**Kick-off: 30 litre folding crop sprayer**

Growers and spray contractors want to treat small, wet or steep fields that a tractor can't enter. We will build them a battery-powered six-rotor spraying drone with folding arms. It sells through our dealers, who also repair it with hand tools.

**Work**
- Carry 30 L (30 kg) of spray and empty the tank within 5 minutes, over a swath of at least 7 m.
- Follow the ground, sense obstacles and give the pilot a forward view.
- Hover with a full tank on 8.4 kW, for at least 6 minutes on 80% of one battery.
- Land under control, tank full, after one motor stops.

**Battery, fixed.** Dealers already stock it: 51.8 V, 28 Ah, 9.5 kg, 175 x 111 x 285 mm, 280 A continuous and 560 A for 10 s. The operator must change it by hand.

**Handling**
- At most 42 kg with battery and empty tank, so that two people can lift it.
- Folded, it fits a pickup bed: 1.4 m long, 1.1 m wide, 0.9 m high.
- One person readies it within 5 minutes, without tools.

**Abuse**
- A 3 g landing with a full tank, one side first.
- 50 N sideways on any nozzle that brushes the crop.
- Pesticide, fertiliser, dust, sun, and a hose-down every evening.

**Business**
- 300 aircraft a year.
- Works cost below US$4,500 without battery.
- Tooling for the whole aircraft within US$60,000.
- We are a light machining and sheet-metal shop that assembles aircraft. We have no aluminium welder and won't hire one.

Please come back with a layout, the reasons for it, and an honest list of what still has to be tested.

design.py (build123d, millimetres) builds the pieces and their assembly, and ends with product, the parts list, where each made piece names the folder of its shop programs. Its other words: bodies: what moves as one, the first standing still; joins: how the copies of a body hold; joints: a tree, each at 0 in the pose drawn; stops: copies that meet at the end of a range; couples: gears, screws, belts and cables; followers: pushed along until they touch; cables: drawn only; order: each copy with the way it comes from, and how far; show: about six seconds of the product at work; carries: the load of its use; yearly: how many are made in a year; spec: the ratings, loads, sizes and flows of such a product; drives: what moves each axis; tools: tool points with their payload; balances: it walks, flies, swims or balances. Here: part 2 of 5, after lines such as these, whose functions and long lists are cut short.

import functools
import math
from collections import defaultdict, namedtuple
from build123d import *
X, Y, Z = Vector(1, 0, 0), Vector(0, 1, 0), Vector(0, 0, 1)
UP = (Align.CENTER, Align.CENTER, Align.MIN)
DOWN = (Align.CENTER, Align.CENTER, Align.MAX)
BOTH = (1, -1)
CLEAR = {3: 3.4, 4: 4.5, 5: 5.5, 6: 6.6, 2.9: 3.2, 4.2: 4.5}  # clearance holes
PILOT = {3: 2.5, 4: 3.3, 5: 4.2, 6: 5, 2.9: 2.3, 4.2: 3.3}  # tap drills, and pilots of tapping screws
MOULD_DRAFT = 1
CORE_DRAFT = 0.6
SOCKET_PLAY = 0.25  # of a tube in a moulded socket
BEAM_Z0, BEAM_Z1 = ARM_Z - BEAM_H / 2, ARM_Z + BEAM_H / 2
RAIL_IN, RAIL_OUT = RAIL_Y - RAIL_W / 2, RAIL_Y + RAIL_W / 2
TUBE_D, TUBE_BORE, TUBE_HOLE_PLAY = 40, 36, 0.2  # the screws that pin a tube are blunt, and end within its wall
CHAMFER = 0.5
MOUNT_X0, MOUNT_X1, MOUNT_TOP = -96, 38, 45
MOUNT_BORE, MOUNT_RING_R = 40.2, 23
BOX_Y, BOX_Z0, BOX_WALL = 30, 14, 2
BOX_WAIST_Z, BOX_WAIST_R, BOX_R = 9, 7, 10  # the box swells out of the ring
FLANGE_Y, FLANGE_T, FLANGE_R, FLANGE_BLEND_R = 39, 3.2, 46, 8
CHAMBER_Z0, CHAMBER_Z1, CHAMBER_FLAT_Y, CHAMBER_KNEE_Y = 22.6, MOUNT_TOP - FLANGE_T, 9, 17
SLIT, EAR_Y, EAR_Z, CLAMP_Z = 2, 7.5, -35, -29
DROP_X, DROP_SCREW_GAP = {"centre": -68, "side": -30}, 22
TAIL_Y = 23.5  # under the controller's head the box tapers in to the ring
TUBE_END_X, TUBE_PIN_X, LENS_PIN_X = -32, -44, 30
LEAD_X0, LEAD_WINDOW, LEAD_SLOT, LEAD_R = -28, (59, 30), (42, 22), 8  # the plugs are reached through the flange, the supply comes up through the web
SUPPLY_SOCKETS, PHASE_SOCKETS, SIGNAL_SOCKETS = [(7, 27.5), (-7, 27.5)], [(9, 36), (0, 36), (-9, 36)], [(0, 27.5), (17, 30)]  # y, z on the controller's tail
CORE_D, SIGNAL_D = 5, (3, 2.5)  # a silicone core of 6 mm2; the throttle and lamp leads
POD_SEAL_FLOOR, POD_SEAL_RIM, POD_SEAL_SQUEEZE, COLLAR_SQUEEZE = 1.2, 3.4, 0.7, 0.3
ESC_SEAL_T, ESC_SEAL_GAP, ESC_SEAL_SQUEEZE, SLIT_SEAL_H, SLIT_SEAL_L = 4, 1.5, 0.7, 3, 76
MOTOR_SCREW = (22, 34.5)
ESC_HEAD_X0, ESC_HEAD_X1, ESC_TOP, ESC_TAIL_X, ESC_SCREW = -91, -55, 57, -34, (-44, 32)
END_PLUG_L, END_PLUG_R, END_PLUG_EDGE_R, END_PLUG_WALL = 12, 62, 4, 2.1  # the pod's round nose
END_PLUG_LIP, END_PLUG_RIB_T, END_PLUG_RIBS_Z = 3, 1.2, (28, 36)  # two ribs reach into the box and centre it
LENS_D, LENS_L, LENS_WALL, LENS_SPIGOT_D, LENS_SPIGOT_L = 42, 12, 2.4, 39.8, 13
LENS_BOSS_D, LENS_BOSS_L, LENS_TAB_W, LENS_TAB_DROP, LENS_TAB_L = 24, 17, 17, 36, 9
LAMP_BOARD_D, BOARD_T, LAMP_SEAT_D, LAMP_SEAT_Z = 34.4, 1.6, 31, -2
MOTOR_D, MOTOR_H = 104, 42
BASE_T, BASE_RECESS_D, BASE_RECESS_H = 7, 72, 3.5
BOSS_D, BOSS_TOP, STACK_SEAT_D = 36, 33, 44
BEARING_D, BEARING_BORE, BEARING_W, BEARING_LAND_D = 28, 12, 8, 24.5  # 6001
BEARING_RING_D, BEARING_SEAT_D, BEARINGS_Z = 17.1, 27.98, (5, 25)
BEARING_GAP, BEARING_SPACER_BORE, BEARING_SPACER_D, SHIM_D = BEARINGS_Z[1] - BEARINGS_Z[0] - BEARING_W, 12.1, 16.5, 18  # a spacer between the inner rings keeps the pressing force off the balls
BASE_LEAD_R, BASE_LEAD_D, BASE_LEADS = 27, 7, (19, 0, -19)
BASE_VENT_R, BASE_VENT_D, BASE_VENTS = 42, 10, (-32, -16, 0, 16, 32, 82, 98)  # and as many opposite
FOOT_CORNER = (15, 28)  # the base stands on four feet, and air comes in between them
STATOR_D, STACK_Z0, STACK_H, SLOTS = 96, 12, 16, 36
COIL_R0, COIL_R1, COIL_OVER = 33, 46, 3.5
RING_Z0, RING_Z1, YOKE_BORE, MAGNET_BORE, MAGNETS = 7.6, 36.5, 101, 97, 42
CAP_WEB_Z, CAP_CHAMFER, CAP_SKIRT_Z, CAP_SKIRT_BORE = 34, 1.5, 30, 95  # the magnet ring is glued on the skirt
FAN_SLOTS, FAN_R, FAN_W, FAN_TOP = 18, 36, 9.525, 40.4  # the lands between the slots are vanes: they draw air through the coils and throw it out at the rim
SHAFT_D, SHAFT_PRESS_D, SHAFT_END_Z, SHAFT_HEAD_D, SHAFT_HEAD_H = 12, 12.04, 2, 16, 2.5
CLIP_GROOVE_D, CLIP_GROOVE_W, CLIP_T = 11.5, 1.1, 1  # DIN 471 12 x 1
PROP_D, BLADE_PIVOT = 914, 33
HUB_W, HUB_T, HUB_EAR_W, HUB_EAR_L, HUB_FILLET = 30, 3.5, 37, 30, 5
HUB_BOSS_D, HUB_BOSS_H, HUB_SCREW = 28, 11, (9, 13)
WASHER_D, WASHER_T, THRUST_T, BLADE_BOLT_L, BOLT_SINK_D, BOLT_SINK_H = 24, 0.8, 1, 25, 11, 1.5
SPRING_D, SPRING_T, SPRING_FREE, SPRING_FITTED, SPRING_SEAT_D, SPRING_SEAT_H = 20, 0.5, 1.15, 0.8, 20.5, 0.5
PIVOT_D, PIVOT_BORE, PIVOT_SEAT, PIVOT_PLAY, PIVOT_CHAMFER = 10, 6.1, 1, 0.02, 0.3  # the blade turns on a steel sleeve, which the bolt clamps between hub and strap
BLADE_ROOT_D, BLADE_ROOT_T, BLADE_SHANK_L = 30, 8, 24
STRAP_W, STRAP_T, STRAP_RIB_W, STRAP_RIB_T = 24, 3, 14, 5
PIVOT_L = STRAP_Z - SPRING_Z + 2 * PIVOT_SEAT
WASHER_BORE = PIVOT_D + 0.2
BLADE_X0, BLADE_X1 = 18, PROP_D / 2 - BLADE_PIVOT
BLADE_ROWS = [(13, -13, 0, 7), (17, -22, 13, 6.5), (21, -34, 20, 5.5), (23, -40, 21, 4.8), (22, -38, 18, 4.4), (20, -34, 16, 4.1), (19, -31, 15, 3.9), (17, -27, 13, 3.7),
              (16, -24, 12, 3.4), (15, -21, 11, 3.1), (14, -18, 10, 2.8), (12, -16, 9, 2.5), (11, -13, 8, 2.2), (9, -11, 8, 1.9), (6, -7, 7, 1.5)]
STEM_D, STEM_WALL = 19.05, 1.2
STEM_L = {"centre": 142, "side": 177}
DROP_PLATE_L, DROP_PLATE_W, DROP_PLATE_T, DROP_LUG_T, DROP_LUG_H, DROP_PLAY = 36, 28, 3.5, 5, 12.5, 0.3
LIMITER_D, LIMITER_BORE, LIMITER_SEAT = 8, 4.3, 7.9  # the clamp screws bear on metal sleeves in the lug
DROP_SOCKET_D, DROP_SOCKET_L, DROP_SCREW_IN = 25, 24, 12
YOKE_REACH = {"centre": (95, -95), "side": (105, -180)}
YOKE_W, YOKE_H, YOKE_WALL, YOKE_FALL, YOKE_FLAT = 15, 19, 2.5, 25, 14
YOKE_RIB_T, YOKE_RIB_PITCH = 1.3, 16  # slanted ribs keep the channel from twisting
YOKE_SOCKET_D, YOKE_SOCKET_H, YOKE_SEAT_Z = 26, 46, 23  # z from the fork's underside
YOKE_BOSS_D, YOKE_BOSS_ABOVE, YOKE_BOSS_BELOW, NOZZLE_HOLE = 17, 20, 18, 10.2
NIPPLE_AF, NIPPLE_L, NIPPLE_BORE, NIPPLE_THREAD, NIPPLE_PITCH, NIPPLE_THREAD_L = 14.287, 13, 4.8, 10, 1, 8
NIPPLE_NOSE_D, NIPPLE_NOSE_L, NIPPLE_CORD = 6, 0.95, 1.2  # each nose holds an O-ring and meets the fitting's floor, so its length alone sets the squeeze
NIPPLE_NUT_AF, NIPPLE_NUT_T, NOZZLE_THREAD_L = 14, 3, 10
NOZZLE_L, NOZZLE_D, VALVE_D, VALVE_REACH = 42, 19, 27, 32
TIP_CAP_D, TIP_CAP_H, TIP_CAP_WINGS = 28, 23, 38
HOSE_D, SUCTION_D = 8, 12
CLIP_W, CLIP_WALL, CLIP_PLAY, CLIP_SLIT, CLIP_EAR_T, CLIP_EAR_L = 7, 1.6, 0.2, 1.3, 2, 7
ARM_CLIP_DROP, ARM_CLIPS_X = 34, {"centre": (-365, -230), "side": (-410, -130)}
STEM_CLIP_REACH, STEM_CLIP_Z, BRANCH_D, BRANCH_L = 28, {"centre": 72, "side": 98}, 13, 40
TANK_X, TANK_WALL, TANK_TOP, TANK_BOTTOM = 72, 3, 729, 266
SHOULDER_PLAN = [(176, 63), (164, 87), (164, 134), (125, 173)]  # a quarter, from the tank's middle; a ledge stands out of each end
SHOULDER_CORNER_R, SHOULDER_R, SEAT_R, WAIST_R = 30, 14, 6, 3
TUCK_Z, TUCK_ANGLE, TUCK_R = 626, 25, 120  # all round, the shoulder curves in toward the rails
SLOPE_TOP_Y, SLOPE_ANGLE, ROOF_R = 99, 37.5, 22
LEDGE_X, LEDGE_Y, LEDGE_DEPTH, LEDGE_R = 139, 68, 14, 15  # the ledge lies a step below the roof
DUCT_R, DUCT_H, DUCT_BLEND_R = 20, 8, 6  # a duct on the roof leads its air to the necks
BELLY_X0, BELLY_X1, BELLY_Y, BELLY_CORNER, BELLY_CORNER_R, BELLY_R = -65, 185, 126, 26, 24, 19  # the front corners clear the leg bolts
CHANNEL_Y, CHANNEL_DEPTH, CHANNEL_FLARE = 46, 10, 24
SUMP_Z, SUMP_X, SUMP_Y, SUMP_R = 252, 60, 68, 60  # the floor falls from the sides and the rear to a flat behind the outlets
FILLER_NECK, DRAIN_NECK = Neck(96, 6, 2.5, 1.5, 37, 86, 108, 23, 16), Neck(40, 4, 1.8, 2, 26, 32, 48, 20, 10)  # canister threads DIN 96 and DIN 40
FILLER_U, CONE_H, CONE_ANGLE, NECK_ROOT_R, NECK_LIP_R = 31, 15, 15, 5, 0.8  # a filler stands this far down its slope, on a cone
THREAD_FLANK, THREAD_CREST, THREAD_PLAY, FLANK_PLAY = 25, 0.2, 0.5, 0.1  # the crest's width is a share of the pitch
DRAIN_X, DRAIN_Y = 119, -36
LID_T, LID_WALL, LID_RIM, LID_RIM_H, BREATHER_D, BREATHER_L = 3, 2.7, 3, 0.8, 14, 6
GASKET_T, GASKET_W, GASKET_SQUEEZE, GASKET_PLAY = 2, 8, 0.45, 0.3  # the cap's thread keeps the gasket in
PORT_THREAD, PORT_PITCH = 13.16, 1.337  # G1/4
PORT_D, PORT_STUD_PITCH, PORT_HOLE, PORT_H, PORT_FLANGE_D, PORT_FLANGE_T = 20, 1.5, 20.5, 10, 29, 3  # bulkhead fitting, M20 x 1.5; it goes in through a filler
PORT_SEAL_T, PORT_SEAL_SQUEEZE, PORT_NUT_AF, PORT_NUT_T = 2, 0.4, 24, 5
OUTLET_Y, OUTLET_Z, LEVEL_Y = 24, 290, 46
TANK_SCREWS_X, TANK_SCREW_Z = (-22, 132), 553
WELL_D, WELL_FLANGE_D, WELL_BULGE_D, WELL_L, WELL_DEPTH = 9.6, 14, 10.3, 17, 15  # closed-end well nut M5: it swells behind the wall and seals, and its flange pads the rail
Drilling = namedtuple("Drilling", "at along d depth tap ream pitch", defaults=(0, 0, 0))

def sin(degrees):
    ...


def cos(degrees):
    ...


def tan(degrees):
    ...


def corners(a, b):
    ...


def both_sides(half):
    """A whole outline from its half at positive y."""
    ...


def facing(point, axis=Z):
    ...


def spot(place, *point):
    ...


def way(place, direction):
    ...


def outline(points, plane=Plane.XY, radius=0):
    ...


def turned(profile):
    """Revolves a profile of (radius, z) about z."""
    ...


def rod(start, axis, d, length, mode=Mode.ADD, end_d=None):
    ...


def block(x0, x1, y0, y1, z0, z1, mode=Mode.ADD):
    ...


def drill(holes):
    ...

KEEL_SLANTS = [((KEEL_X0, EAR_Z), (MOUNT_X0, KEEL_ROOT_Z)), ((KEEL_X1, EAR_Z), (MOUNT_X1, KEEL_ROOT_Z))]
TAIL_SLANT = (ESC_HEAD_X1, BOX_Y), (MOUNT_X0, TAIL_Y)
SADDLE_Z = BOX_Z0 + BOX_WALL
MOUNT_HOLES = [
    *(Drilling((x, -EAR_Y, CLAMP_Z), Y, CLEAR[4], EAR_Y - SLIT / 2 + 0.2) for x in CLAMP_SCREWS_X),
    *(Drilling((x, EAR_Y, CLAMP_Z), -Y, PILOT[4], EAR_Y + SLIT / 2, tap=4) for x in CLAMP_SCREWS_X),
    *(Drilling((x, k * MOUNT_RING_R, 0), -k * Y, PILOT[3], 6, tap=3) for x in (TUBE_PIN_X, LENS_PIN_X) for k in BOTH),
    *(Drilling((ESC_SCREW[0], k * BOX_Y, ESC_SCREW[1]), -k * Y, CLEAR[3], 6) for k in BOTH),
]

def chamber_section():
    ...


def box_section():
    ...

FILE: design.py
def mount_section():
    with BuildSketch() as section:
        Circle(MOUNT_RING_R)
        add(box_section())
        with Locations((0, MOUNT_TOP - FLANGE_T / 2)):
            Rectangle(2 * FLANGE_Y, FLANGE_T)
        with Locations((0, EAR_Z / 2)):
            RectangleRounded(2 * EAR_Y, -EAR_Z, 2)
        Circle(MOUNT_BORE / 2, mode=Mode.SUBTRACT)
        add(chamber_section(), mode=Mode.SUBTRACT)
    return section.sketch


def flange_outline():
    with BuildSketch() as flange:
        with Locations(((MOUNT_X0 + MOUNT_X1) / 2, 0)):
            Rectangle(MOUNT_X1 - MOUNT_X0 + 24, 2 * BOX_Y)
        Circle(FLANGE_R)
        fillet(flange.vertices().filter_by(lambda v: abs(abs(v.Y) - BOX_Y) < 0.01 and abs(v.X) < FLANGE_R), FLANGE_BLEND_R)
    return flange.sketch


def lead_opening(length, width):
    with BuildSketch() as opening:
        with Locations((LEAD_X0 + length / 2, 0)):
            RectangleRounded(length, width, LEAD_R)
    return opening.sketch


def make_motor_mount():
    with BuildPart() as part:
        extrude(Plane.YZ.offset(MOUNT_X0) * mount_section(), MOUNT_X1 - MOUNT_X0)
        block(MOUNT_X0, MOUNT_X1, -SLIT / 2, SLIT / 2, EAR_Z, 0, Mode.SUBTRACT)
        for foot, root in KEEL_SLANTS:
            extrude(outline([foot, root, (root[0], EAR_Z)], Plane.XZ), EAR_Y, both=True, mode=Mode.SUBTRACT)
        # The flange is trimmed to a round under the motor, and the box is cut back to a saddle for the controller's head.
        with BuildSketch(Plane.XY.offset(CHAMBER_Z1)):
            Rectangle(-3 * MOUNT_X0, 3 * FLANGE_Y)
            add(flange_outline(), mode=Mode.SUBTRACT)
        extrude(amount=FLANGE_T, mode=Mode.SUBTRACT)
        block(MOUNT_X0, ESC_HEAD_X1, -FLANGE_Y, FLANGE_Y, CHAMBER_Z0, MOUNT_TOP, Mode.SUBTRACT)
        for k in BOTH:
            block(MOUNT_X0, ESC_HEAD_X1, k * MOUNT_RING_R, k * FLANGE_Y, SADDLE_Z, MOUNT_TOP, Mode.SUBTRACT)
            extrude(outline([(x, k * y) for x, y in (*TAIL_SLANT, (MOUNT_X0, BOX_Y))]), MOUNT_TOP, dir=Z, mode=Mode.SUBTRACT)
        extrude(Plane.XY.offset(CHAMBER_Z1) * lead_opening(*LEAD_WINDOW), FLANGE_T, mode=Mode.SUBTRACT)
        extrude(Plane.XY.offset(BOX_Z0) * lead_opening(*LEAD_SLOT), CHAMBER_Z1 - BOX_Z0, mode=Mode.SUBTRACT)
        for x, y in corners(*MOTOR_SCREW):
            rod((x, y, MOUNT_TOP), -Z, CLEAR[4], FLANGE_T, Mode.SUBTRACT)
        drill(MOUNT_HOLES)
    return part.part


def make_speed_controller():
    """Potted; its finned head stands in the propeller's wash, and every lead plugs into its tail."""
    with BuildPart() as part:
        side = [(ESC_HEAD_X0 + 7, SADDLE_Z), (ESC_HEAD_X1, SADDLE_Z), (ESC_HEAD_X1, ESC_TOP - 8), (ESC_HEAD_X1 - 8, ESC_TOP), (ESC_HEAD_X0 + 9, ESC_TOP), (ESC_HEAD_X0, ESC_TOP - 15),
                (ESC_HEAD_X0, SADDLE_Z + 12)]
        with BuildSketch(Plane.XZ) as profile:
            add(outline(side))
            fillet(profile.vertices().filter_by(lambda v: v.Y > SADDLE_Z + 1), 8)
        extrude(amount=BOX_Y, both=True)
        with BuildSketch() as plan:
            add(outline(both_sides([(ESC_HEAD_X1, BOX_Y - 0.5), (ESC_HEAD_X0 - 1, TAIL_Y + 0.5)])))
            fillet(plan.vertices().group_by(Axis.X)[0], 14)
        extrude(amount=ESC_TOP + 1, dir=Z, mode=Mode.INTERSECT)
        saddle = [(CHAMBER_FLAT_Y + 0.3, CHAMBER_Z0), (CHAMBER_KNEE_Y + 0.3, SADDLE_Z)]
        extrude(outline([*saddle, *((-y, z) for y, z in reversed(saddle))], Plane.YZ), -MOUNT_X0, both=True, mode=Mode.SUBTRACT)
        with Locations((ESC_HEAD_X0, 0, ESC_TOP)), GridLocations(1, 7, 1, 6):
            Box(80, 3, 8, mode=Mode.SUBTRACT)
        block(ESC_HEAD_X1 - 2, ESC_TAIL_X, BOX_WALL + 0.1 - BOX_Y, BOX_Y - BOX_WALL - 0.1, CHAMBER_Z0 + 0.4, CHAMBER_Z1 - 1)
        for k in BOTH:
            rod((ESC_SCREW[0], k * BOX_Y, ESC_SCREW[1]), -k * Y, 3, 10, Mode.SUBTRACT)
        for sockets, d in (SUPPLY_SOCKETS + PHASE_SOCKETS, 6), (SIGNAL_SOCKETS, 4):
            for y, z in sockets:
                rod((ESC_TAIL_X, y, z), -X, d, 7, Mode.SUBTRACT)
    return part.part


def make_controller_seal():
    """Plugs the mount's box by its rim, clear of the controller's warm tail, and grips each lead behind its plug; z runs outward along the arm."""
    with BuildPart() as part:
        with BuildSketch():
            add(chamber_section())
            offset(amount=ESC_SEAL_SQUEEZE)
            for socket, d in [*((socket, CORE_D) for socket in SUPPLY_SOCKETS + PHASE_SOCKETS), *zip(SIGNAL_SOCKETS, SIGNAL_D)]:
                with Locations(socket):
                    Circle(d / 2, mode=Mode.SUBTRACT)
        extrude(amount=ESC_SEAL_T)
    return part.part


def make_slit_seal():
    """As squeezed in the clamp's slit, from the tube's end to the lens."""
    with BuildPart() as part:
        Box(SLIT_SEAL_L, SLIT, SLIT_SEAL_H, align=(Align.MAX, Align.CENTER, Align.MAX))
    return part.part


def pod_nose(inset):
    """A barrel about an upright axis, with round edges."""
    with BuildPart() as part:
        with BuildSketch() as profile:
            add(outline([(0, BOX_WAIST_Z + inset), (END_PLUG_R - inset, BOX_WAIST_Z + inset), (END_PLUG_R - inset, MOUNT_TOP - inset), (0, MOUNT_TOP - inset)]))
            fillet(profile.vertices().group_by(Axis.X)[-1], END_PLUG_EDGE_R - inset)
        revolve(axis=Axis.Y)
    return Pos(0, 0, END_PLUG_L - END_PLUG_R) * part.part


def make_end_plug():
    """Closes the mount's box and rounds it off over the lamp; z runs outward along the arm."""
    with BuildPart() as part:
        with BuildSketch() as rim:
            add(box_section())
            Rectangle(2 * BOX_Y, 2 * BOX_Z0, mode=Mode.SUBTRACT)
            Circle(LENS_D / 2 + 0.3, mode=Mode.SUBTRACT)
        extrude(amount=END_PLUG_L + 1, taper=MOULD_DRAFT)
        with BuildPart(mode=Mode.SUBTRACT):
            with BuildSketch():
                add(rim.sketch)
                offset(amount=-END_PLUG_WALL)
            extrude(amount=END_PLUG_L, taper=MOULD_DRAFT)
            add(pod_nose(END_PLUG_WALL), mode=Mode.INTERSECT)
        with BuildSketch(Plane.XY.offset(-END_PLUG_LIP)):
            with Locations(*((0, z) for z in END_PLUG_RIBS_Z)):
                Rectangle(2 * (BOX_Y - BOX_WALL) - 0.12, END_PLUG_RIB_T)
        extrude(amount=END_PLUG_LIP + END_PLUG_L, taper=-CORE_DRAFT)
        add(pod_nose(0), mode=Mode.INTERSECT)
    return part.part


LENS_HOLES = [Drilling((k * LENS_SPIGOT_D / 2, 0, LENS_PIN_X - MOUNT_X1), -k * X, CLEAR[2.9], 5) for k in BOTH]


def lens_moulding():
    lean, spigot, body, boss = tan(MOULD_DRAFT), LENS_SPIGOT_D / 2, LENS_D / 2, LENS_BOSS_D / 2
    bore = spigot - LENS_WALL
    room = [(0, -LENS_SPIGOT_L), (bore, -LENS_SPIGOT_L), (bore - (LENS_SPIGOT_L + LAMP_SEAT_Z) * tan(CORE_DRAFT), LAMP_SEAT_Z),
            (bore - LENS_L * 2 * lean, LENS_L - LENS_WALL),
            (boss - 1, LENS_L - LENS_WALL), (boss - 3, LENS_BOSS_L - LENS_WALL), (0, LENS_BOSS_L - LENS_WALL)]
    with BuildPart() as part:
        turned([(0, -LENS_SPIGOT_L), (spigot - LENS_SPIGOT_L * tan(CORE_DRAFT), -LENS_SPIGOT_L), (spigot, 0), (body, 0), (body - LENS_L * lean, LENS_L - 1.5),
                (body - 1.7, LENS_L), (boss + 0.7, LENS_L), (boss - 1.3, LENS_BOSS_L), (0, LENS_BOSS_L)])
        with BuildSketch():
            with Locations((0, -LENS_TAB_DROP / 2)):
                RectangleRounded(LENS_TAB_W, LENS_TAB_DROP, 4)
        extrude(amount=LENS_TAB_L, taper=MOULD_DRAFT)
        with BuildSketch():
            with Locations((0, -(LENS_TAB_DROP - LENS_WALL + body) / 2)):
                RectangleRounded(LENS_TAB_W - 2 * LENS_WALL, LENS_TAB_DROP - LENS_WALL - body, 1.6)
        extrude(amount=LENS_TAB_L - LENS_WALL, taper=MOULD_DRAFT, mode=Mode.SUBTRACT)
        revolve(outline(room, Plane.XZ), Axis.Z, mode=Mode.SUBTRACT)
        # Four ribs seat the lamp board
        with BuildSketch(Plane.XY.offset(LENS_L - 1)):
            with PolarLocations(LAMP_SEAT_D / 2 + 1.5, 4, start_angle=45):
                Rectangle(3.4, 1.8)
        extrude(amount=LAMP_SEAT_Z - LENS_L + 1, taper=MOULD_DRAFT)
    return part.part


def make_lamp_lens():
    with BuildPart() as part:
        add(lens_moulding())
        drill(LENS_HOLES)
    return part.part


def lamp_board():
    with BuildPart() as part:
        Cylinder(LAMP_BOARD_D / 2, BOARD_T, align=UP)
    return part.part


def make_red_lamp_board():
    return lamp_board()


def make_green_lamp_board():
    return lamp_board()


# ---------------------------------------------------------------- motor

GLUE_PLAY = 0.05
BASE_TOP = [((BOSS_D - GLUE_PLAY) / 2 - CHAMFER, BOSS_TOP), ((BOSS_D - GLUE_PLAY) / 2, BOSS_TOP - CHAMFER), ((BOSS_D - GLUE_PLAY) / 2, STACK_Z0), (STACK_SEAT_D / 2, STACK_Z0),
            (STACK_SEAT_D / 2, BASE_T), (MOTOR_D / 2, BASE_T)]
BASE_RIM = [(MOTOR_D / 2 - 2, 0), (MOTOR_D / 2, 2), (MOTOR_D / 2, BASE_T)]
BASE_UPPER_SEAT = [(BEARING_SEAT_D / 2 + CHAMFER, BOSS_TOP), (BEARING_SEAT_D / 2, BOSS_TOP - CHAMFER), (BEARING_SEAT_D / 2, BEARINGS_Z[1]), (BEARING_LAND_D / 2, BEARINGS_Z[1])]
BASE_LOWER_SEAT = [(BASE_RECESS_D / 2, 0), (BASE_RECESS_D / 2, BASE_RECESS_H), (BEARING_SEAT_D / 2 + CHAMFER, BASE_RECESS_H), (BEARING_SEAT_D / 2, BASE_RECESS_H + CHAMFER),
                   (BEARING_SEAT_D / 2, BEARINGS_Z[0] + BEARING_W), (BEARING_LAND_D / 2, BEARINGS_Z[0] + BEARING_W)]
BASE_HOLES = [
    *(Drilling((x, y, 0), Z, PILOT[4], BASE_T + 4, tap=4) for x, y in corners(*MOTOR_SCREW)),
    *(Drilling((k * BASE_VENT_R * cos(a), k * BASE_VENT_R * sin(a), BASE_RECESS_H), Z, BASE_VENT_D, BASE_T) for a in BASE_VENTS for k in BOTH),
    *(Drilling((BASE_LEAD_R * cos(a), BASE_LEAD_R * sin(a), BASE_RECESS_H), Z, BASE_LEAD_D, BASE_T - BASE_RECESS_H + 1) for a in BASE_LEADS),
]


def make_motor_base():
    with BuildPart() as part:
        turned([*BASE_TOP[:-1], *reversed(BASE_RIM), *BASE_LOWER_SEAT, *reversed(BASE_UPPER_SEAT)])
        with BuildSketch():
            Rectangle(2 * FOOT_CORNER[0], 2 * MOTOR_D)
            Rectangle(2 * MOTOR_D, 2 * FOOT_CORNER[1])
        extrude(amount=BASE_RECESS_H, mode=Mode.SUBTRACT)
        drill(BASE_HOLES)
    return part.part


def make_pod_seal():
    """Covers the mount's window, inside the motor's air way; its collars plug the base's lead holes and grip the leads."""
    rim, top, lean = BASE_RECESS_D / 2 - COLLAR_SQUEEZE, BASE_RECESS_H + POD_SEAL_SQUEEZE, 0.3
    with BuildPart() as part:
        turned([(0, 0), (rim, 0), (rim - lean, top), (rim - POD_SEAL_RIM + lean, top), (rim - POD_SEAL_RIM, POD_SEAL_FLOOR), (0, POD_SEAL_FLOOR)])
        for angle in BASE_LEADS:
            at = BASE_LEAD_R * cos(angle), BASE_LEAD_R * sin(angle), 0
            rod(at, Z, BASE_LEAD_D + 2 * COLLAR_SQUEEZE, BASE_T, end_d=BASE_LEAD_D + COLLAR_SQUEEZE)
            rod(at, Z, CORE_D + 2 * BASE_T * tan(CORE_DRAFT), BASE_T, Mode.SUBTRACT, CORE_D)
    return part.part


def make_stator_stack():
    with BuildPart() as part:
        with BuildSketch(Plane.XY.offset(STACK_Z0)):
            Circle(COIL_R0)
            Circle(COIL_R0 - 3, mode=Mode.SUBTRACT)
            Circle(STACK_SEAT_D / 2)
            with PolarLocations(COIL_R0 - 7, 6, start_angle=30):
                Rectangle(10, 4)
            with PolarLocations((COIL_R0 + COIL_R1) / 2, SLOTS):
                Rectangle(COIL_R1 - COIL_R0 + 1, 2.6)
            with PolarLocations((COIL_R1 + STATOR_D / 2) / 2, SLOTS):
                Rectangle(STATOR_D / 2 - COIL_R1, 6.4)
            Circle(BOSS_D / 2, mode=Mode.SUBTRACT)
        extrude(amount=STACK_H)
    return part.part


def make_stator_winding():
    with BuildPart() as part:
        with Locations((0, 0, STACK_Z0 + STACK_H / 2)):
            with PolarLocations((COIL_R0 + COIL_R1) / 2, SLOTS):
                Box(COIL_R1 - COIL_R0, 5.4, STACK_H + 2 * COIL_OVER)
        # The lead-out ring under the coils joins them in three phases.
        turned([(COIL_R0 - 1, BASE_T + 1), (COIL_R0 + 2, BASE_T + 1), (COIL_R0 + 2, STACK_Z0 - 1), (COIL_R0 - 1, STACK_Z0 - 1)])
        with Locations((0, 0, STACK_Z0 + STACK_H / 2)):
            with PolarLocations((COIL_R0 + COIL_R1) / 2, SLOTS):
                Box(COIL_R1 - COIL_R0, 2.6, STACK_H, mode=Mode.SUBTRACT)
    return part.part


def make_magnet_ring():
    with BuildPart() as part:
        turned([(YOKE_BORE / 2, RING_Z0), (MOTOR_D / 2, RING_Z0), (MOTOR_D / 2, RING_Z1), (YOKE_BORE / 2, RING_Z1)])
        with Locations((0, 0, STACK_Z0 + STACK_H / 2)):
            with PolarLocations((MAGNET_BORE + YOKE_BORE) / 4 + 0.1, MAGNETS):
                Box((YOKE_BORE - MAGNET_BORE) / 2 + 0.2, 6, STACK_H + 2)
    return part.part


CAP_INSIDE = [(CAP_SKIRT_BORE / 2, CAP_SKIRT_Z), (CAP_SKIRT_BORE / 2, CAP_WEB_Z), (SHAFT_D / 2, CAP_WEB_Z)]
CAP_SKIRT = [((YOKE_BORE - GLUE_PLAY) / 2 - CHAMFER, CAP_SKIRT_Z), ((YOKE_BORE - GLUE_PLAY) / 2, CAP_SKIRT_Z + CHAMFER), ((YOKE_BORE - GLUE_PLAY) / 2, RING_Z1), (MOTOR_D / 2, RING_Z1)]
CAP_RIM = [(MOTOR_D / 2 - CAP_CHAMFER, MOTOR_H), (MOTOR_D / 2, MOTOR_H - CAP_CHAMFER)]
CAP_HOLES = [Drilling((x, y, MOTOR_H), -Z, PILOT[4], 12, tap=4) for x, y in corners(*HUB_SCREW)]


def make_bell_cap():
    with BuildPart() as part:
        turned([*reversed(CAP_INSIDE), *CAP_SKIRT, *reversed(CAP_RIM), (SHAFT_D / 2, MOTOR_H)])
        with BuildSketch(Plane.XY.offset(CAP_SKIRT_Z)):
            with PolarLocations((FAN_R + MOTOR_D / 2) / 2, FAN_SLOTS):
                SlotCenterToCenter(MOTOR_D / 2 - FAN_R, FAN_W)
        extrude(amount=FAN_TOP - CAP_SKIRT_Z, mode=Mode.SUBTRACT)
        drill(CAP_HOLES)
    return part.part


SHAFT_OUTSIDE = [(SHAFT_D / 2 - CHAMFER, SHAFT_END_Z), (SHAFT_D / 2, SHAFT_END_Z + CHAMFER), (SHAFT_D / 2, CAP_WEB_Z), (SHAFT_PRESS_D / 2, CAP_WEB_Z + CHAMFER),
                 (SHAFT_PRESS_D / 2, MOTOR_H), (SHAFT_HEAD_D / 2, MOTOR_H)]
SHAFT_HEAD = [(SHAFT_HEAD_D / 2 - CHAMFER, MOTOR_H + SHAFT_HEAD_H), (SHAFT_HEAD_D / 2, MOTOR_H + SHAFT_HEAD_H - CHAMFER)]

def make_motor_shaft():
    z0, z1 = BEARINGS_Z[0] - CLIP_GROOVE_W, BEARINGS_Z[0]
    with BuildPart() as part:
        turned([(0, SHAFT_END_Z), *SHAFT_OUTSIDE, *reversed(SHAFT_HEAD), (0, MOTOR_H + SHAFT_HEAD_H)])
        revolve(outline([(CLIP_GROOVE_D / 2, z0), (SHAFT_D, z0), (SHAFT_D, z1), (CLIP_GROOVE_D / 2, z1)], Plane.XZ), Axis.Z, mode=Mode.SUBTRACT)
    return part.part


def ring(bore, d, height):
    with BuildPart() as part:
        Cylinder(d / 2, height, align=UP)
        Cylinder(bore / 2, height, align=UP, mode=Mode.SUBTRACT)
    return part.part


def make_bearing_inner_ring():
    return ring(BEARING_BORE, BEARING_RING_D, BEARING_W)


def make_bearing_spacer():
    return ring(BEARING_SPACER_BORE, BEARING_SPACER_D, BEARING_GAP)


def make_bearing_shim():
    return ring(BEARING_SPACER_BORE, SHIM_D, CAP_WEB_Z - BOSS_TOP)


def make_bearing_outer_ring():
    with BuildPart() as part:
        add(ring(BEARING_RING_D + 0.2, BEARING_D, BEARING_W))
        with Locations((0, 0, 0), (0, 0, BEARING_W)):
            Cylinder(BEARING_LAND_D / 2, 0.6, mode=Mode.SUBTRACT)
    return part.part


def make_circlip():
    inner, lug, gap = CLIP_GROOVE_D / 2, 3.3, 3.3
    with BuildPart() as part:
        with BuildSketch():
            with Locations((0, 0.35)):
                Circle(inner + 1.45)
            with Locations((0, -0.6 * inner)):
                Rectangle(gap + 6.8, inner + lug, align=(Align.CENTER, Align.MAX))
            Circle(inner + lug, mode=Mode.INTERSECT)
            Circle(inner, mode=Mode.SUBTRACT)
            Rectangle(gap, 2 * inner + lug, align=(Align.CENTER, Align.MAX), mode=Mode.SUBTRACT)
        extrude(amount=CLIP_T)
    return part.part


# ---------------------------------------------------------------- propeller

HUB_PILOT_D = SHAFT_HEAD_D + 0.1


def hub_outline():
    with BuildSketch() as hub:
        SlotCenterToCenter(2 * BLADE_PIVOT, HUB_W)
        for k in BOTH:
            with Locations((0, k * HUB_SCREW[1])):
                SlotOverall(HUB_EAR_L, HUB_EAR_W - 2 * HUB_SCREW[1])
        fillet(hub.vertices().filter_by(lambda v: abs(abs(v.Y) - HUB_W / 2) < 0.01 and abs(v.X) < HUB_EAR_L), HUB_FILLET)
    return hub.sketch


def make_hub_clamp():
    with BuildPart() as part:
        extrude(hub_outline(), HUB_T)
        with Locations((BLADE_PIVOT, 0), (-BLADE_PIVOT, 0)):
            Cylinder(HUB_BOSS_D / 2, HUB_BOSS_H, align=UP)
            Cylinder(3, HUB_BOSS_H, align=UP, mode=Mode.SUBTRACT)
        with Locations((BLADE_PIVOT, 0, HUB_BOSS_H), (-BLADE_PIVOT, 0, HUB_BOSS_H)):
            Cylinder(SPRING_SEAT_D / 2, SPRING_SEAT_H, align=DOWN, mode=Mode.SUBTRACT)
            Cylinder(PIVOT_D / 2, SPRING_SEAT_H + PIVOT_SEAT, align=DOWN, mode=Mode.SUBTRACT)
        with Locations(*corners(*HUB_SCREW)):
            Cylinder(CLEAR[4] / 2, HUB_T, align=UP, mode=Mode.SUBTRACT)
        Cylinder(HUB_PILOT_D / 2, HUB_T, align=UP, mode=Mode.SUBTRACT)
    return part.part


def make_hub_strap():
    with BuildPart() as part:
        for width, height in (STRAP_W, STRAP_T), (STRAP_RIB_W, STRAP_RIB_T):
            with BuildSketch():
                SlotCenterToCenter(2 * BLADE_PIVOT, width)
            extrude(amount=height)
        with Locations((BLADE_PIVOT, 0), (-BLADE_PIVOT, 0)):
            Cylinder(CLEAR[6] / 2, STRAP_RIB_T, align=UP, mode=Mode.SUBTRACT)
            Cylinder(PIVOT_D / 2, PIVOT_SEAT, align=UP, mode=Mode.SUBTRACT)
            with Locations((0, 0, STRAP_RIB_T)):
                Cylinder(BOLT_SINK_D / 2, BOLT_SINK_H, align=DOWN, mode=Mode.SUBTRACT)
    return part.part


def make_pivot_sleeve():
    with BuildPart() as part:
        add(ring(PIVOT_BORE, PIVOT_D - PIVOT_PLAY, PIVOT_L))
        chamfer(part.edges().filter_by(GeomType.CIRCLE).group_by(SortBy.RADIUS)[-1], PIVOT_CHAMFER)
    return part.part


def make_friction_washer():
    return ring(WASHER_BORE, WASHER_D, WASHER_T)


def make_thrust_washer():
    return ring(WASHER_BORE, WASHER_D, THRUST_T)


def make_disc_spring():
    """Drawn free, so its inner edge stands into the thrust washer by its deflection."""
    with BuildPart() as part:
        turned([(SPRING_D / 2, 0), (SPRING_D / 2, SPRING_T), (WASHER_BORE / 2, SPRING_FREE), (WASHER_BORE / 2, SPRING_FREE - SPRING_T)])
    return part.part


def aerofoil(x, lead, trail, pitch, thick):
    camber, points = pitch / 400 * (lead - trail), []
    for angle in range(-150, 151, 30):
        along = (1 - cos(angle)) / (1 - cos(150))
        y = lead + (trail - lead) * along
        z = camber * 4 * along * (1 - along) + thick / 2 * sin(angle) * (1.3 - 0.9 * along)
        points.append(Vector(x, y * cos(pitch) - z * sin(pitch), y * sin(pitch) + z * cos(pitch)))
    return Face(Wire([Edge.make_spline(points, parameters=list(range(len(points)))), Edge.make_line(points[-1], points[0])]))


@functools.cache
def make_right_hand_blade():
    """Turns anticlockwise; the origin is the middle of its pivot."""
    with BuildPart() as part:
        loft([aerofoil(BLADE_X0 + k * (BLADE_X1 - BLADE_X0) / (len(BLADE_ROWS) - 1), *row) for k, row in enumerate(BLADE_ROWS)])
        with BuildSketch():
            Circle(BLADE_ROOT_D / 2)
            with Locations((BLADE_SHANK_L / 2, 0)):
                Rectangle(BLADE_SHANK_L, BLADE_ROOT_D)
            Circle(PIVOT_D / 2 + 0.05, mode=Mode.SUBTRACT)
        extrude(amount=BLADE_ROOT_T / 2, both=True)
    return part.part


def make_left_hand_blade():
    with BuildPart() as part:
        add(mirror(make_right_hand_blade(), Plane.XZ, mode=Mode.PRIVATE))
    return part.part


# ---------------------------------------------------------------- nozzle drops

DROP_LUGS_Y = (-EAR_Y - DROP_LUG_T / 2, EAR_Y + DROP_PLAY + DROP_LUG_T / 2)  # the near lug is clamped, the far one sits on the screws' ends
DROP_HOLES = [
    *(Drilling((k * DROP_SCREW_GAP / 2, y - DROP_LUG_T / 2, CLAMP_Z - EAR_Z), Y, d, DROP_LUG_T + 1) for k in BOTH for y, d in zip(DROP_LUGS_Y, (LIMITER_SEAT, LIMITER_BORE))),
    *(Drilling((k * DROP_SOCKET_D / 2, 0, -DROP_PLATE_T - DROP_SCREW_IN), -k * X, CLEAR[2.9], 6) for k in BOTH),
]


def drop_moulding():
    """The origin is the underside of the mount's ears; it parts under its plate."""
    with BuildPart() as part:
        with BuildSketch(Plane.XY.offset(-DROP_PLATE_T)):
            RectangleRounded(DROP_PLATE_L, DROP_PLATE_W, 2)
        extrude(amount=DROP_PLATE_T)
        with BuildSketch():
            with Locations(*((0, y) for y in DROP_LUGS_Y)):
                Rectangle(DROP_PLATE_L - 1, DROP_LUG_T)
        extrude(amount=DROP_LUG_H, taper=CORE_DRAFT)
        rod((0, 0, -DROP_PLATE_T), -Z, DROP_SOCKET_D, DROP_SOCKET_L, end_d=DROP_SOCKET_D - 2 * DROP_SOCKET_L * tan(CORE_DRAFT))
        rod((0, 0, -DROP_PLATE_T), -Z, STEM_D + SOCKET_PLAY, DROP_SOCKET_L, Mode.SUBTRACT, STEM_D + SOCKET_PLAY + 2 * DROP_SOCKET_L * tan(CORE_DRAFT))
    return part.part


def make_drop_socket():
    with BuildPart() as part:
        add(drop_moulding())
        drill(DROP_HOLES)
    return part.part


def make_lug_sleeve():
    return ring(LIMITER_BORE, LIMITER_D, DROP_LUG_T)


def tube(d, wall, z0, z1, holes):
    with BuildPart() as part:
        rod((0, 0, z0), Z, d, z1 - z0)
        rod((0, 0, z0), Z, d - 2 * wall, z1 - z0, Mode.SUBTRACT)
        drill(holes)
    return part.part


def cross_hole(d, z, screw, along=X):
    return Drilling(Z * z - along * (d / 2), along, PILOT[screw], d)


def stem_holes(kind):
    return [cross_hole(STEM_D, -DROP_SCREW_IN, 2.9), cross_hole(STEM_D, DROP_SCREW_IN - STEM_L[kind], 2.9, X if kind == "centre" else Y)]


def make_short_stem():
    return tube(STEM_D, STEM_WALL, -STEM_L["centre"], 0, stem_holes("centre"))


def make_long_stem():
    return tube(STEM_D, STEM_WALL, -STEM_L["side"], 0, stem_holes("side"))


YOKE_HOLES = [Drilling((0, k * YOKE_SOCKET_D / 2, YOKE_SEAT_Z + DROP_SCREW_IN), -k * Y, CLEAR[2.9], 6) for k in BOTH]
YOKE_BOSS_Z0, YOKE_BOSS_Z1 = -YOKE_FALL - YOKE_BOSS_BELOW, YOKE_BOSS_ABOVE - YOKE_FALL


def yoke_line(kind, lift=0.0):
    """The underside from end to end, as (x, z); the mould parts along it."""
    outer, inner = YOKE_REACH[kind]
    return [(x, z + lift) for x, z in [(inner - 80, -YOKE_FALL), (inner + YOKE_FLAT, -YOKE_FALL), (-YOKE_FLAT, 0), (YOKE_FLAT, 0), (outer - YOKE_FLAT, -YOKE_FALL), (outer + 80, -YOKE_FALL)]]


def yoke_bar(kind, inset):
    outer, inner = YOKE_REACH[kind]
    with BuildPart() as bar:
        with BuildSketch(Plane.XY.offset(-YOKE_FALL - inset)):
            with Locations(((outer + inner) / 2, 0)):
                Rectangle(outer - inner, YOKE_W - 2 * inset)
        extrude(amount=YOKE_FALL + YOKE_H + 5, taper=MOULD_DRAFT)
        extrude(outline([*yoke_line(kind, -inset), *reversed(yoke_line(kind, YOKE_H - inset))], Plane.XZ), YOKE_W, both=True, mode=Mode.INTERSECT)
    return bar.part


def yoke_moulding(kind):
    lean, core = 2 * tan(MOULD_DRAFT), 2 * tan(CORE_DRAFT)
    with BuildPart() as part:
        add(yoke_bar(kind, 0))
        channel = yoke_bar(kind, YOKE_WALL)
        with BuildPart(mode=Mode.SUBTRACT):
            add(channel)
            with BuildSketch(Plane.XY.offset(-YOKE_FALL - YOKE_WALL)):
                for end in YOKE_REACH[kind]:
                    for k in range(2, abs(end) // YOKE_RIB_PITCH):
                        with Locations((math.copysign(k * YOKE_RIB_PITCH - 4, end), 0)):
                            Rectangle(YOKE_RIB_T, 2 * YOKE_W, rotation=45 * (-1) ** k)
            extrude(amount=YOKE_FALL + YOKE_H + YOKE_WALL, taper=-CORE_DRAFT, mode=Mode.SUBTRACT)
            for x, z, d in (0, 0, YOKE_SOCKET_D), *((x, -YOKE_FALL, YOKE_BOSS_D) for x in YOKE_REACH[kind]):
                rod((x, 0, z - YOKE_WALL), Z, d + 0.4, YOKE_H + YOKE_WALL, Mode.SUBTRACT, d + 0.4 + YOKE_H * lean)
        rod((0, 0, 0), Z, YOKE_SOCKET_D, YOKE_SOCKET_H, end_d=YOKE_SOCKET_D - YOKE_SOCKET_H * core)
        rod((0, 0, YOKE_SEAT_Z), Z, STEM_D + SOCKET_PLAY, YOKE_SOCKET_H, Mode.SUBTRACT, STEM_D + SOCKET_PLAY + YOKE_SOCKET_H * core)
        rod((0, 0, 0), Z, STEM_D + 1.5, YOKE_SEAT_Z - 3, Mode.SUBTRACT, STEM_D + 1.5 - YOKE_SEAT_Z * lean)
        for x in YOKE_REACH[kind]:
            rod((x, 0, -YOKE_FALL), Z, YOKE_BOSS_D, YOKE_BOSS_ABOVE, end_d=YOKE_BOSS_D - YOKE_BOSS_ABOVE * lean)
            rod((x, 0, -YOKE_FALL), -Z, YOKE_BOSS_D, YOKE_BOSS_BELOW, end_d=YOKE_BOSS_D - YOKE_BOSS_BELOW * lean)
            for axis in Z, -Z:
                rod((x, 0, -YOKE_FALL), axis, NOZZLE_HOLE, YOKE_BOSS_ABOVE, Mode.SUBTRACT, NOZZLE_HOLE + YOKE_BOSS_ABOVE * core)
    return part.part


def yoke(kind):
    with BuildPart() as part:
        add(yoke_moulding(kind))
        drill(YOKE_HOLES)
    return part.part


def make_centre_yoke():
    return yoke("centre")


def make_side_yoke():
    return yoke("side")


YOKE_BOSS_L = YOKE_BOSS_Z1 - YOKE_BOSS_Z0
ELBOW_Z = YOKE_BOSS_L + NIPPLE_NUT_T + 1  # a nut holds the nipple in the yoke, and the elbow stands clear of it
NIPPLE_TOP, NIPPLE_END = ELBOW_Z + NIPPLE_THREAD_L, -NIPPLE_L - NOZZLE_THREAD_L
NIPPLE_RELIEF_D, NIPPLE_RELIEF_W = 8.5, 2


def nipple_stud(end, collar):
    """From the nose back to the hexagon."""
    inward = math.copysign(1, collar - end)
    face = end + inward * NIPPLE_NOSE_L
    return [(NIPPLE_NOSE_D / 2, end), (NIPPLE_NOSE_D / 2, face), (NIPPLE_THREAD / 2 - 0.6, face), (NIPPLE_THREAD / 2, face + inward * 0.6), (NIPPLE_THREAD / 2, collar),
            (NIPPLE_AF / 2, collar), (NIPPLE_AF / 2 + 1.5, collar + inward * 0.9)]


NIPPLE_UPPER, NIPPLE_LOWER = nipple_stud(NIPPLE_TOP, 0), nipple_stud(NIPPLE_END, -NIPPLE_L)


def make_nozzle_nipple():
    with BuildPart() as part:
        turned([(NIPPLE_BORE / 2, NIPPLE_TOP), *NIPPLE_UPPER, *reversed(NIPPLE_LOWER), (NIPPLE_BORE / 2, NIPPLE_END)])
        with BuildSketch(Plane.XY.offset(NIPPLE_END)):
            RegularPolygon(NIPPLE_AF / 2, 6, major_radius=False)
        extrude(amount=NIPPLE_TOP - NIPPLE_END, mode=Mode.INTERSECT)
        with Locations((0, 0, -NIPPLE_L - NIPPLE_RELIEF_W)):
            add(ring(NIPPLE_RELIEF_D, NIPPLE_AF, NIPPLE_RELIEF_W), mode=Mode.SUBTRACT)
    return part.part


def panel_nut(d, flats, height):
    with BuildPart() as part:
        with BuildSketch():
            RegularPolygon(flats / 2, 6, major_radius=False)
            Circle(d / 2, mode=Mode.SUBTRACT)
        extrude(amount=height)
    return part.part


def make_nipple_nut():
    return panel_nut(NIPPLE_THREAD, NIPPLE_NUT_AF, NIPPLE_NUT_T)


def make_nozzle_body():
    """With its anti-drip diaphragm valve on the side."""
    with BuildPart() as part:
        turned([(0, 0), (NOZZLE_D / 2 + 1.5, 0), (NOZZLE_D / 2 + 1.5, -8), (NOZZLE_D / 2 - 1, -9), (NOZZLE_D / 2 - 1, 6 - NOZZLE_L), (NOZZLE_D / 2 + 3, 5 - NOZZLE_L),
                (NOZZLE_D / 2 + 3, -NOZZLE_L), (NOZZLE_D / 2, -NOZZLE_L), (NOZZLE_D / 2, -NOZZLE_L - 10), (0, -NOZZLE_L - 10)])
        rod((0, 0, -NOZZLE_L / 2), X, VALVE_D - 7, VALVE_REACH / 2)
        with BuildSketch(Plane.YZ.offset(VALVE_REACH / 2 - 3)):
            with Locations((0, -NOZZLE_L / 2)):
                RegularPolygon(VALVE_D / 2, 10)
        extrude(amount=VALVE_REACH / 2)
        rod((VALVE_REACH - 3, 0, -NOZZLE_L / 2), X, VALVE_D - 9, 3)
        rod((0, 0, 0), -Z, NIPPLE_THREAD, NOZZLE_THREAD_L, Mode.SUBTRACT)
        rod((0, 0, 0), -Z, NIPPLE_BORE, 2 * NOZZLE_L, Mode.SUBTRACT)
    return part.part


def make_nozzle_cap():
    """Bayonet cap with a 110 degree flat-fan tip."""
    with BuildPart() as part:
        turned([(NOZZLE_D / 2, 0), (TIP_CAP_D / 2, 0), (TIP_CAP_D / 2, -15), (TIP_CAP_D / 2 - 4, -18), (6, -18), (5, -TIP_CAP_H), (0.8, -TIP_CAP_H), (0.8, -10), (NOZZLE_D / 2, -10)])
        wing = [(TIP_CAP_D / 2 - 5, -14), (TIP_CAP_D / 2 - 1, -3), (TIP_CAP_WINGS / 2, -9), (TIP_CAP_WINGS / 2 - 2, -TIP_CAP_H), (TIP_CAP_D / 2 - 4, -TIP_CAP_H)]
        for angle in range(0, 360, 90):
            extrude(outline(wing, Plane.XZ.rotated((0, 0, angle))), 3, both=True)
    return part.part


ELBOW_H, ELBOW_AXIS_Z, ELBOW_REACH = 16.5, 10.5, 19


def make_nozzle_elbow():
    with BuildPart() as part:
        Cylinder(7.5, ELBOW_H, align=UP)
        rod((0, 0, ELBOW_AXIS_Z), -X, 11.5, ELBOW_REACH)
        rod((0, 0, 0), Z, NIPPLE_THREAD, NIPPLE_THREAD_L, Mode.SUBTRACT)
        rod((0, 0, 0), Z, NIPPLE_BORE, ELBOW_AXIS_Z + 3, Mode.SUBTRACT)
        rod((0, 0, ELBOW_AXIS_Z), -X, NIPPLE_BORE - 1, ELBOW_REACH, Mode.SUBTRACT)
        rod((-8, 0, ELBOW_AXIS_Z), -X, HOSE_D, ELBOW_REACH, Mode.SUBTRACT)
    return part.part


def make_branch_fitting():
    """Push-in Y; the single leg points up."""
    with BuildPart() as part:
        rod((0, 0, BRANCH_L / 4), -Z, BRANCH_D, BRANCH_L / 2)
        with BuildSketch(Plane.XY.offset(-BRANCH_L / 4)):
            SlotCenterToCenter(BRANCH_D - 1, BRANCH_D, rotation=90)
        extrude(amount=-BRANCH_L / 2)
        rod((0, 0, BRANCH_L / 4), -Z, HOSE_D, 14, Mode.SUBTRACT)
        for k in BOTH:
            rod((0, k * (BRANCH_D - 1) / 2, -0.75 * BRANCH_L), Z, HOSE_D, 14, Mode.SUBTRACT)
    return part.part


CLIP_FACE_Y = CLIP_SLIT / 2 + CLIP_EAR_T
ARM_CLIP_SCREW_X = -TUBE_D / 2 - CLIP_WALL - CLIP_EAR_L / 2
STEM_CLIP_SCREW_X = (STEM_CLIP_REACH + STEM_D / 2 - BRANCH_D / 2) / 2


def clip_holes(x):
    return [Drilling((x, -CLIP_FACE_Y, 0), Y, 3.2, 2 * CLIP_FACE_Y)]


def clip_moulding(d, eye, distance, ears, slit):
    """A band round a tube, with an eye toward +x; ears and slit are spans along x."""
    bores = (0, d + CLIP_PLAY), (distance, eye + CLIP_PLAY)
    with BuildPart() as part:
        with BuildSketch():
            for (x0, x1), width in ((0, distance), 1.5 * CLIP_WALL), (ears, 2 * CLIP_FACE_Y):
                with Locations(((x0 + x1) / 2, 0)):
                    Rectangle(x1 - x0, width)
            for x, bore in bores:
                with Locations((x, 0)):
                    Circle(bore / 2 + CLIP_WALL)
                    Circle(bore / 2, mode=Mode.SUBTRACT)
            with Locations((sum(slit) / 2, 0)):
                Rectangle(slit[1] - slit[0], CLIP_SLIT, mode=Mode.SUBTRACT)
        extrude(amount=CLIP_W / 2, both=True)
    return part.part


def arm_clip_moulding():
    """The hose slides in its eye as the arm folds."""
    ears = (ARM_CLIP_SCREW_X - CLIP_EAR_L / 2, 0)
    return clip_moulding(TUBE_D, HOSE_D + 1, ARM_CLIP_DROP, ears, ears)


def stem_clip_moulding():
    """One screw across the waist shuts it on both stem and fitting."""
    return clip_moulding(STEM_D, BRANCH_D, STEM_CLIP_REACH, (0, STEM_CLIP_REACH), (0, STEM_CLIP_REACH))


def clip(moulding, screw_x):
    with BuildPart() as part:
        add(moulding)
        drill(clip_holes(screw_x))
    return part.part


def make_arm_clip():
    return clip(arm_clip_moulding(), ARM_CLIP_SCREW_X)


def make_stem_clip():
    return clip(stem_clip_moulding(), STEM_CLIP_SCREW_X)


# ---------------------------------------------------------------- tank

FILLERS = [Pos(TANK_X, k * SLOPE_TOP_Y, TANK_TOP) * Rot(-k * SLOPE_ANGLE, 0, 0) * Pos(0, k * FILLER_U, 0) for k in BOTH]
DRAIN, LEVEL = (Pos(DRAIN_X, y, SUMP_Z) * Rot(180, 0, 0) for y in (DRAIN_Y, LEVEL_Y))
NECKS = [*((FILLER_NECK, place) for place in FILLERS), (DRAIN_NECK, DRAIN)]
OUTLETS = [Location(Plane((BELLY_X1 - CHANNEL_DEPTH, k * OUTLET_Y, OUTLET_Z), x_dir=Z, z_dir=X)) for k in BOTH]
PORTS = [*OUTLETS, LEVEL]
WELLS = [facing((x, k * BELLY_Y, TANK_SCREW_Z), k * Y) for k in BOTH for x in TANK_SCREWS_X]
TANK_HOLES = [*(Drilling(spot(place, 0, 0, neck.height + 1), -way(place, Z), neck.bore, neck.height) for neck, place in NECKS),
              *(Drilling(spot(place, 0, 0, 1), -way(place, Z), d, 2 * TANK_WALL) for places, d in ((PORTS, PORT_HOLE), (WELLS, WELL_D)) for place in places)]


def level_edges(part, z):
    return part.edges().filter_by(lambda e: abs((e @ 0).Z - z) + abs((e @ 0.5).Z - z) + abs((e @ 1).Z - z) < 0.001)


def tank_roof(inset):
    """Roof, slopes and the steps down to the ledges, longer and wider than the shoulder."""
    top, end, ridge = TANK_TOP - inset, SHOULDER_PLAN[0][0] + 20, SLOPE_TOP_Y - inset * tan(SLOPE_ANGLE / 2)
    grown = inset * tan(22.5)
    with BuildPart() as part:
        with BuildSketch(Plane.YZ) as section:
            half = [(ridge, top), (end, top - (end - ridge) * tan(SLOPE_ANGLE)), (end, BEAM_Z0)]
            add(outline([*half, *((-y, z) for y, z in reversed(half))]))
            fillet(section.vertices().group_by(Axis.Y)[-1], ROOF_R - inset)
        extrude(amount=end, both=True)
        with BuildSketch(Plane.XY.offset(top - LEDGE_DEPTH)):
            with Locations((end, 0), (-end, 0)):
                RectangleRounded(2 * (end - LEDGE_X + grown), 2 * (LEDGE_Y + grown), LEDGE_R / 2 + grown)
        extrude(amount=LEDGE_DEPTH + 1, taper=-45, mode=Mode.SUBTRACT)
        for z, radius in (top - LEDGE_DEPTH, LEDGE_R / 2 + inset), (top, LEDGE_R - inset):
            fillet(level_edges(part, z).filter_by(lambda e: abs((e @ 0.5).Y) < LEDGE_Y + LEDGE_DEPTH + TANK_WALL and abs((e @ 0.5).X) < end - 1), radius)
    return part.part


def tank_shoulder(inset):
    knee, seat = TUCK_Z + inset * tan(TUCK_ANGLE / 2), BEAM_Z1 + inset
    with BuildPart() as part:
        with BuildSketch(Plane.XY.offset(knee)) as plan:
            add(outline(both_sides([*SHOULDER_PLAN, *((-x, y) for x, y in reversed(SHOULDER_PLAN))]), radius=SHOULDER_CORNER_R))
            if inset:
                offset(amount=-inset)
        extrude(plan.sketch, TANK_TOP, dir=Z)
        extrude(plan.sketch, knee - seat, dir=-Z, taper=TUCK_ANGLE)
        fillet(level_edges(part, knee), TUCK_R - inset)
        fillet(level_edges(part, seat), SEAT_R - inset)
        add(tank_roof(inset), mode=Mode.INTERSECT)
        walls = part.faces().filter_by(lambda f: abs(f.normal_at().Z) < 0.001)
        fillet(walls.edges().filter_by(lambda e: min((e @ 0).Z, (e @ 1).Z) > TUCK_Z + TUCK_R * tan(TUCK_ANGLE / 2) + 1), SHOULDER_R - inset)
    return Pos(TANK_X, 0, 0) * part.part


def tank_belly(inset):
    fall = TANK_BOTTOM - SUMP_Z
    slopes = [((SUMP_X, 0), (-fall, 0, BELLY_X0 - SUMP_X)), *(((0, k * SUMP_Y), (0, k * fall, SUMP_Y - BELLY_Y)) for k in BOTH)]
    with BuildPart() as floor:
        block(BELLY_X0 - 20, BELLY_X1 + 20, -RAIL_OUT, RAIL_OUT, SUMP_Z + inset, BEAM_Z1 + inset)
        for point, normal in slopes:
            split(bisect_by=Plane((*point, SUMP_Z), z_dir=normal).offset(-inset), keep=Keep.BOTTOM)
        fillet(floor.edges().filter_by(lambda e: (e @ 0.5).Z < TANK_BOTTOM and abs((e @ 0.5).Y) < BELLY_Y and BELLY_X0 < (e @ 0.5).X < BELLY_X1), SUMP_R - inset)
    with BuildPart() as part:
        with BuildSketch():
            add(outline(both_sides([(BELLY_X0, BELLY_Y), (BELLY_X1 - BELLY_CORNER, BELLY_Y), (BELLY_X1, BELLY_Y - BELLY_CORNER),
                                    (BELLY_X1, CHANNEL_Y + CHANNEL_FLARE), (BELLY_X1 - CHANNEL_DEPTH, CHANNEL_Y)]), radius=BELLY_CORNER_R))
            if inset:
                offset(amount=-inset)
        extrude(amount=TANK_TOP, dir=Z)
        add(floor.part, mode=Mode.INTERSECT)
        walls = part.faces().filter_by(lambda f: abs(f.normal_at().Z) < 0.001)
        fillet(walls.edges().filter_by(lambda e: max((e @ 0).Z, (e @ 1).Z) < OUTLET_Z), BELLY_R - inset)
    return part.part


def thread_ridge(neck, root, crest, top):
    """Half turns of a right-hand thread from the radius root to the radius crest; it ends at the height top, on the x axis."""
    sunk, tip = root + math.copysign(0.5, root - crest), THREAD_CREST * neck.pitch / 2
    foot = tip + abs(sunk - crest) * tan(THREAD_FLANK)
    with BuildPart() as half_turn:
        sweep(outline([(sunk, -foot), (crest, -tip), (crest, tip), (sunk, foot)], Plane.XZ), Edge.make_helix(neck.pitch, neck.pitch / 2, root), is_frenet=True)
    return [Pos(0, 0, top - k * neck.pitch / 2) * Rot(0, 0, 180 * k) * half_turn.part for k in range(1, int(2 * neck.turns) + 1)]


def neck_stub(neck, inset):
    """As moulded, with its end shut; a filler stands on a cone that reaches down into the shoulder."""
    r, top, knee = neck.d / 2 - neck.depth - inset, neck.height - inset, CONE_H - inset * tan(CONE_ANGLE / 2)
    foot = [(r, knee), (r + (knee + 1.5 * CONE_H) * tan(CONE_ANGLE), -1.5 * CONE_H), (0, -1.5 * CONE_H)] if neck is FILLER_NECK else [(r, -2 * TANK_WALL), (0, -2 * TANK_WALL)]
    with BuildPart() as part:
        turned([(0, top), (r, top), *foot])
        fillet(level_edges(part, top), NECK_LIP_R)
    return Rot(0, 0, 20) * part.part


def duct_section(inset):
    """Its blends run out just under the roof's face."""
    foot = -inset - 0.2
    with BuildSketch(Plane.XZ.shift_origin((TANK_X, 0, TANK_TOP))) as section:
        with Locations((0, DUCT_H - DUCT_R)):
            Circle(DUCT_R - inset)
        with Locations((0, foot)):
            Rectangle(3 * DUCT_R, 2 * DUCT_R, align=(Align.CENTER, Align.MAX))
        fillet(section.vertices().filter_by(lambda v: abs(v.Y - foot) < 0.01 and abs(v.X) < DUCT_R), DUCT_BLEND_R + inset)
        split(bisect_by=Plane.ZX.offset(foot - 1))
    return section.sketch


@functools.cache
def tank_body(inset=0.0):
    """The outside, or inset by the wall, the room for the liquid."""
    with BuildPart() as part:
        add(tank_belly(inset))
        rim = part.faces().sort_by(Axis.Z)[-1].outer_wire()
        add(tank_shoulder(inset))
        fillet(level_edges(part, BEAM_Z1 + inset).filter_by(lambda e: rim.distance_to(e @ 0.5) < 0.01), WAIST_R + inset)
        for neck, place in NECKS:
            add(place * neck_stub(neck, inset))
            fillet(part.edges(Select.NEW), NECK_ROOT_R + inset)
        extrude(duct_section(inset), SLOPE_TOP_Y, both=True)
        if not inset:
            add([place * ridge for neck, place in NECKS for ridge in thread_ridge(neck, neck.d / 2 - neck.depth, neck.d / 2, neck.height - neck.pitch)])
    return part.part


def make_tank():
    with BuildPart() as part:
        add(tank_body())
        add(tank_body(TANK_WALL), mode=Mode.SUBTRACT)
        drill(TANK_HOLES)
    return part.part


def cap_bore(neck):
    return neck.d + 2 * THREAD_PLAY


def screw_cap(neck):
    """Drawn tight, with its thread against the neck's; the origin is the middle of its ceiling."""
    bore, skirt = cap_bore(neck) / 2, neck.cap_h - LID_T
    wall, crest = bore + LID_WALL, bore - neck.depth
    flanks = THREAD_CREST * neck.pitch + (neck.d / 2 - crest) * tan(THREAD_FLANK) + FLANK_PLAY
    with BuildPart() as part:
        turned([(0, LID_T - LID_RIM_H), (wall - LID_RIM, LID_T - LID_RIM_H), (wall - LID_RIM, LID_T), (wall - 1, LID_T), (wall, LID_T - 1), (wall, -skirt), (bore, -skirt), (bore, 0), (0, 0)])
        with Locations((0, 0, -skirt)):
            with PolarLocations(neck.cap_d / 2 - 2, neck.ribs, start_angle=180 / neck.ribs):
                Cone(2, 1.6, skirt + 1, align=UP)
        rod((0, 0, 0), -Z, 2 * bore, skirt, Mode.SUBTRACT)
        add(thread_ridge(neck, bore, crest, GASKET_SQUEEZE - GASKET_T - neck.pitch - flanks))
        if neck is FILLER_NECK:
            rod((0, 0, 0), -Z, BREATHER_D, BREATHER_L)  # the breather lets air in as the tank empties
    return part.part


def make_filler_cap():
    return screw_cap(FILLER_NECK)


def make_drain_cap():
    return screw_cap(DRAIN_NECK)


def gasket_d(neck):
    return cap_bore(neck) - GASKET_PLAY


def cap_gasket(neck):
    return ring(gasket_d(neck) - 2 * GASKET_W, gasket_d(neck), GASKET_T)


def make_filler_gasket():
    return cap_gasket(FILLER_NECK)


def make_drain_gasket():
    return cap_gasket(DRAIN_NECK)


PORT_SEAT_Z = PORT_SEAL_SQUEEZE - PORT_SEAL_T - TANK_WALL


def make_bulkhead_fitting():
    """The origin is on the outside of the tank's wall."""
    with BuildPart() as part:
        turned([(PORT_THREAD / 2, PORT_H), (PORT_D / 2, PORT_H), (PORT_D / 2, PORT_SEAT_Z), (PORT_FLANGE_D / 2, PORT_SEAT_Z), (PORT_FLANGE_D / 2, PORT_SEAT_Z - PORT_FLANGE_T),
                (PORT_THREAD / 2, PORT_SEAT_Z - PORT_FLANGE_T)])
    return part.part


def make_fitting_seal():
    return ring(PORT_D, PORT_FLANGE_D, PORT_SEAL_T)


def make_fitting_nut():
    return panel_nut(PORT_D, PORT_NUT_AF, PORT_NUT_T)


OUTLET_AXIS_Z, OUTLET_REACH, G14_L, DIP_BARB_D, DIP_BARB_L = 17, 30, 9, 8, 12


def g14_stud():
    with BuildSketch() as hexagon:
        RegularPolygon(8.5, 6, major_radius=False)
    extrude(hexagon.sketch, 6)
    rod((0, 0, 0), -Z, PORT_THREAD, G14_L)


def make_outlet_elbow():
    """Push-in elbow with a barb for the dip hose."""
    with BuildPart() as part:
        g14_stud()
        rod((0, 0, 6), Z, 16, OUTLET_AXIS_Z + 3)
        rod((0, 0, OUTLET_AXIS_Z), X, 17.5, OUTLET_REACH)
        rod((0, 0, -G14_L), -Z, DIP_BARB_D, DIP_BARB_L)
        rod((0, 0, OUTLET_AXIS_Z + 4.5), -Z, DIP_BARB_D - 1.5, OUTLET_AXIS_Z + 4.5 + G14_L + DIP_BARB_L, Mode.SUBTRACT)
        rod((0, 0, OUTLET_AXIS_Z), X, 8, OUTLET_REACH, Mode.SUBTRACT)
        rod((12, 0, OUTLET_AXIS_Z), X, SUCTION_D, OUTLET_REACH, Mode.SUBTRACT)
    return part.part
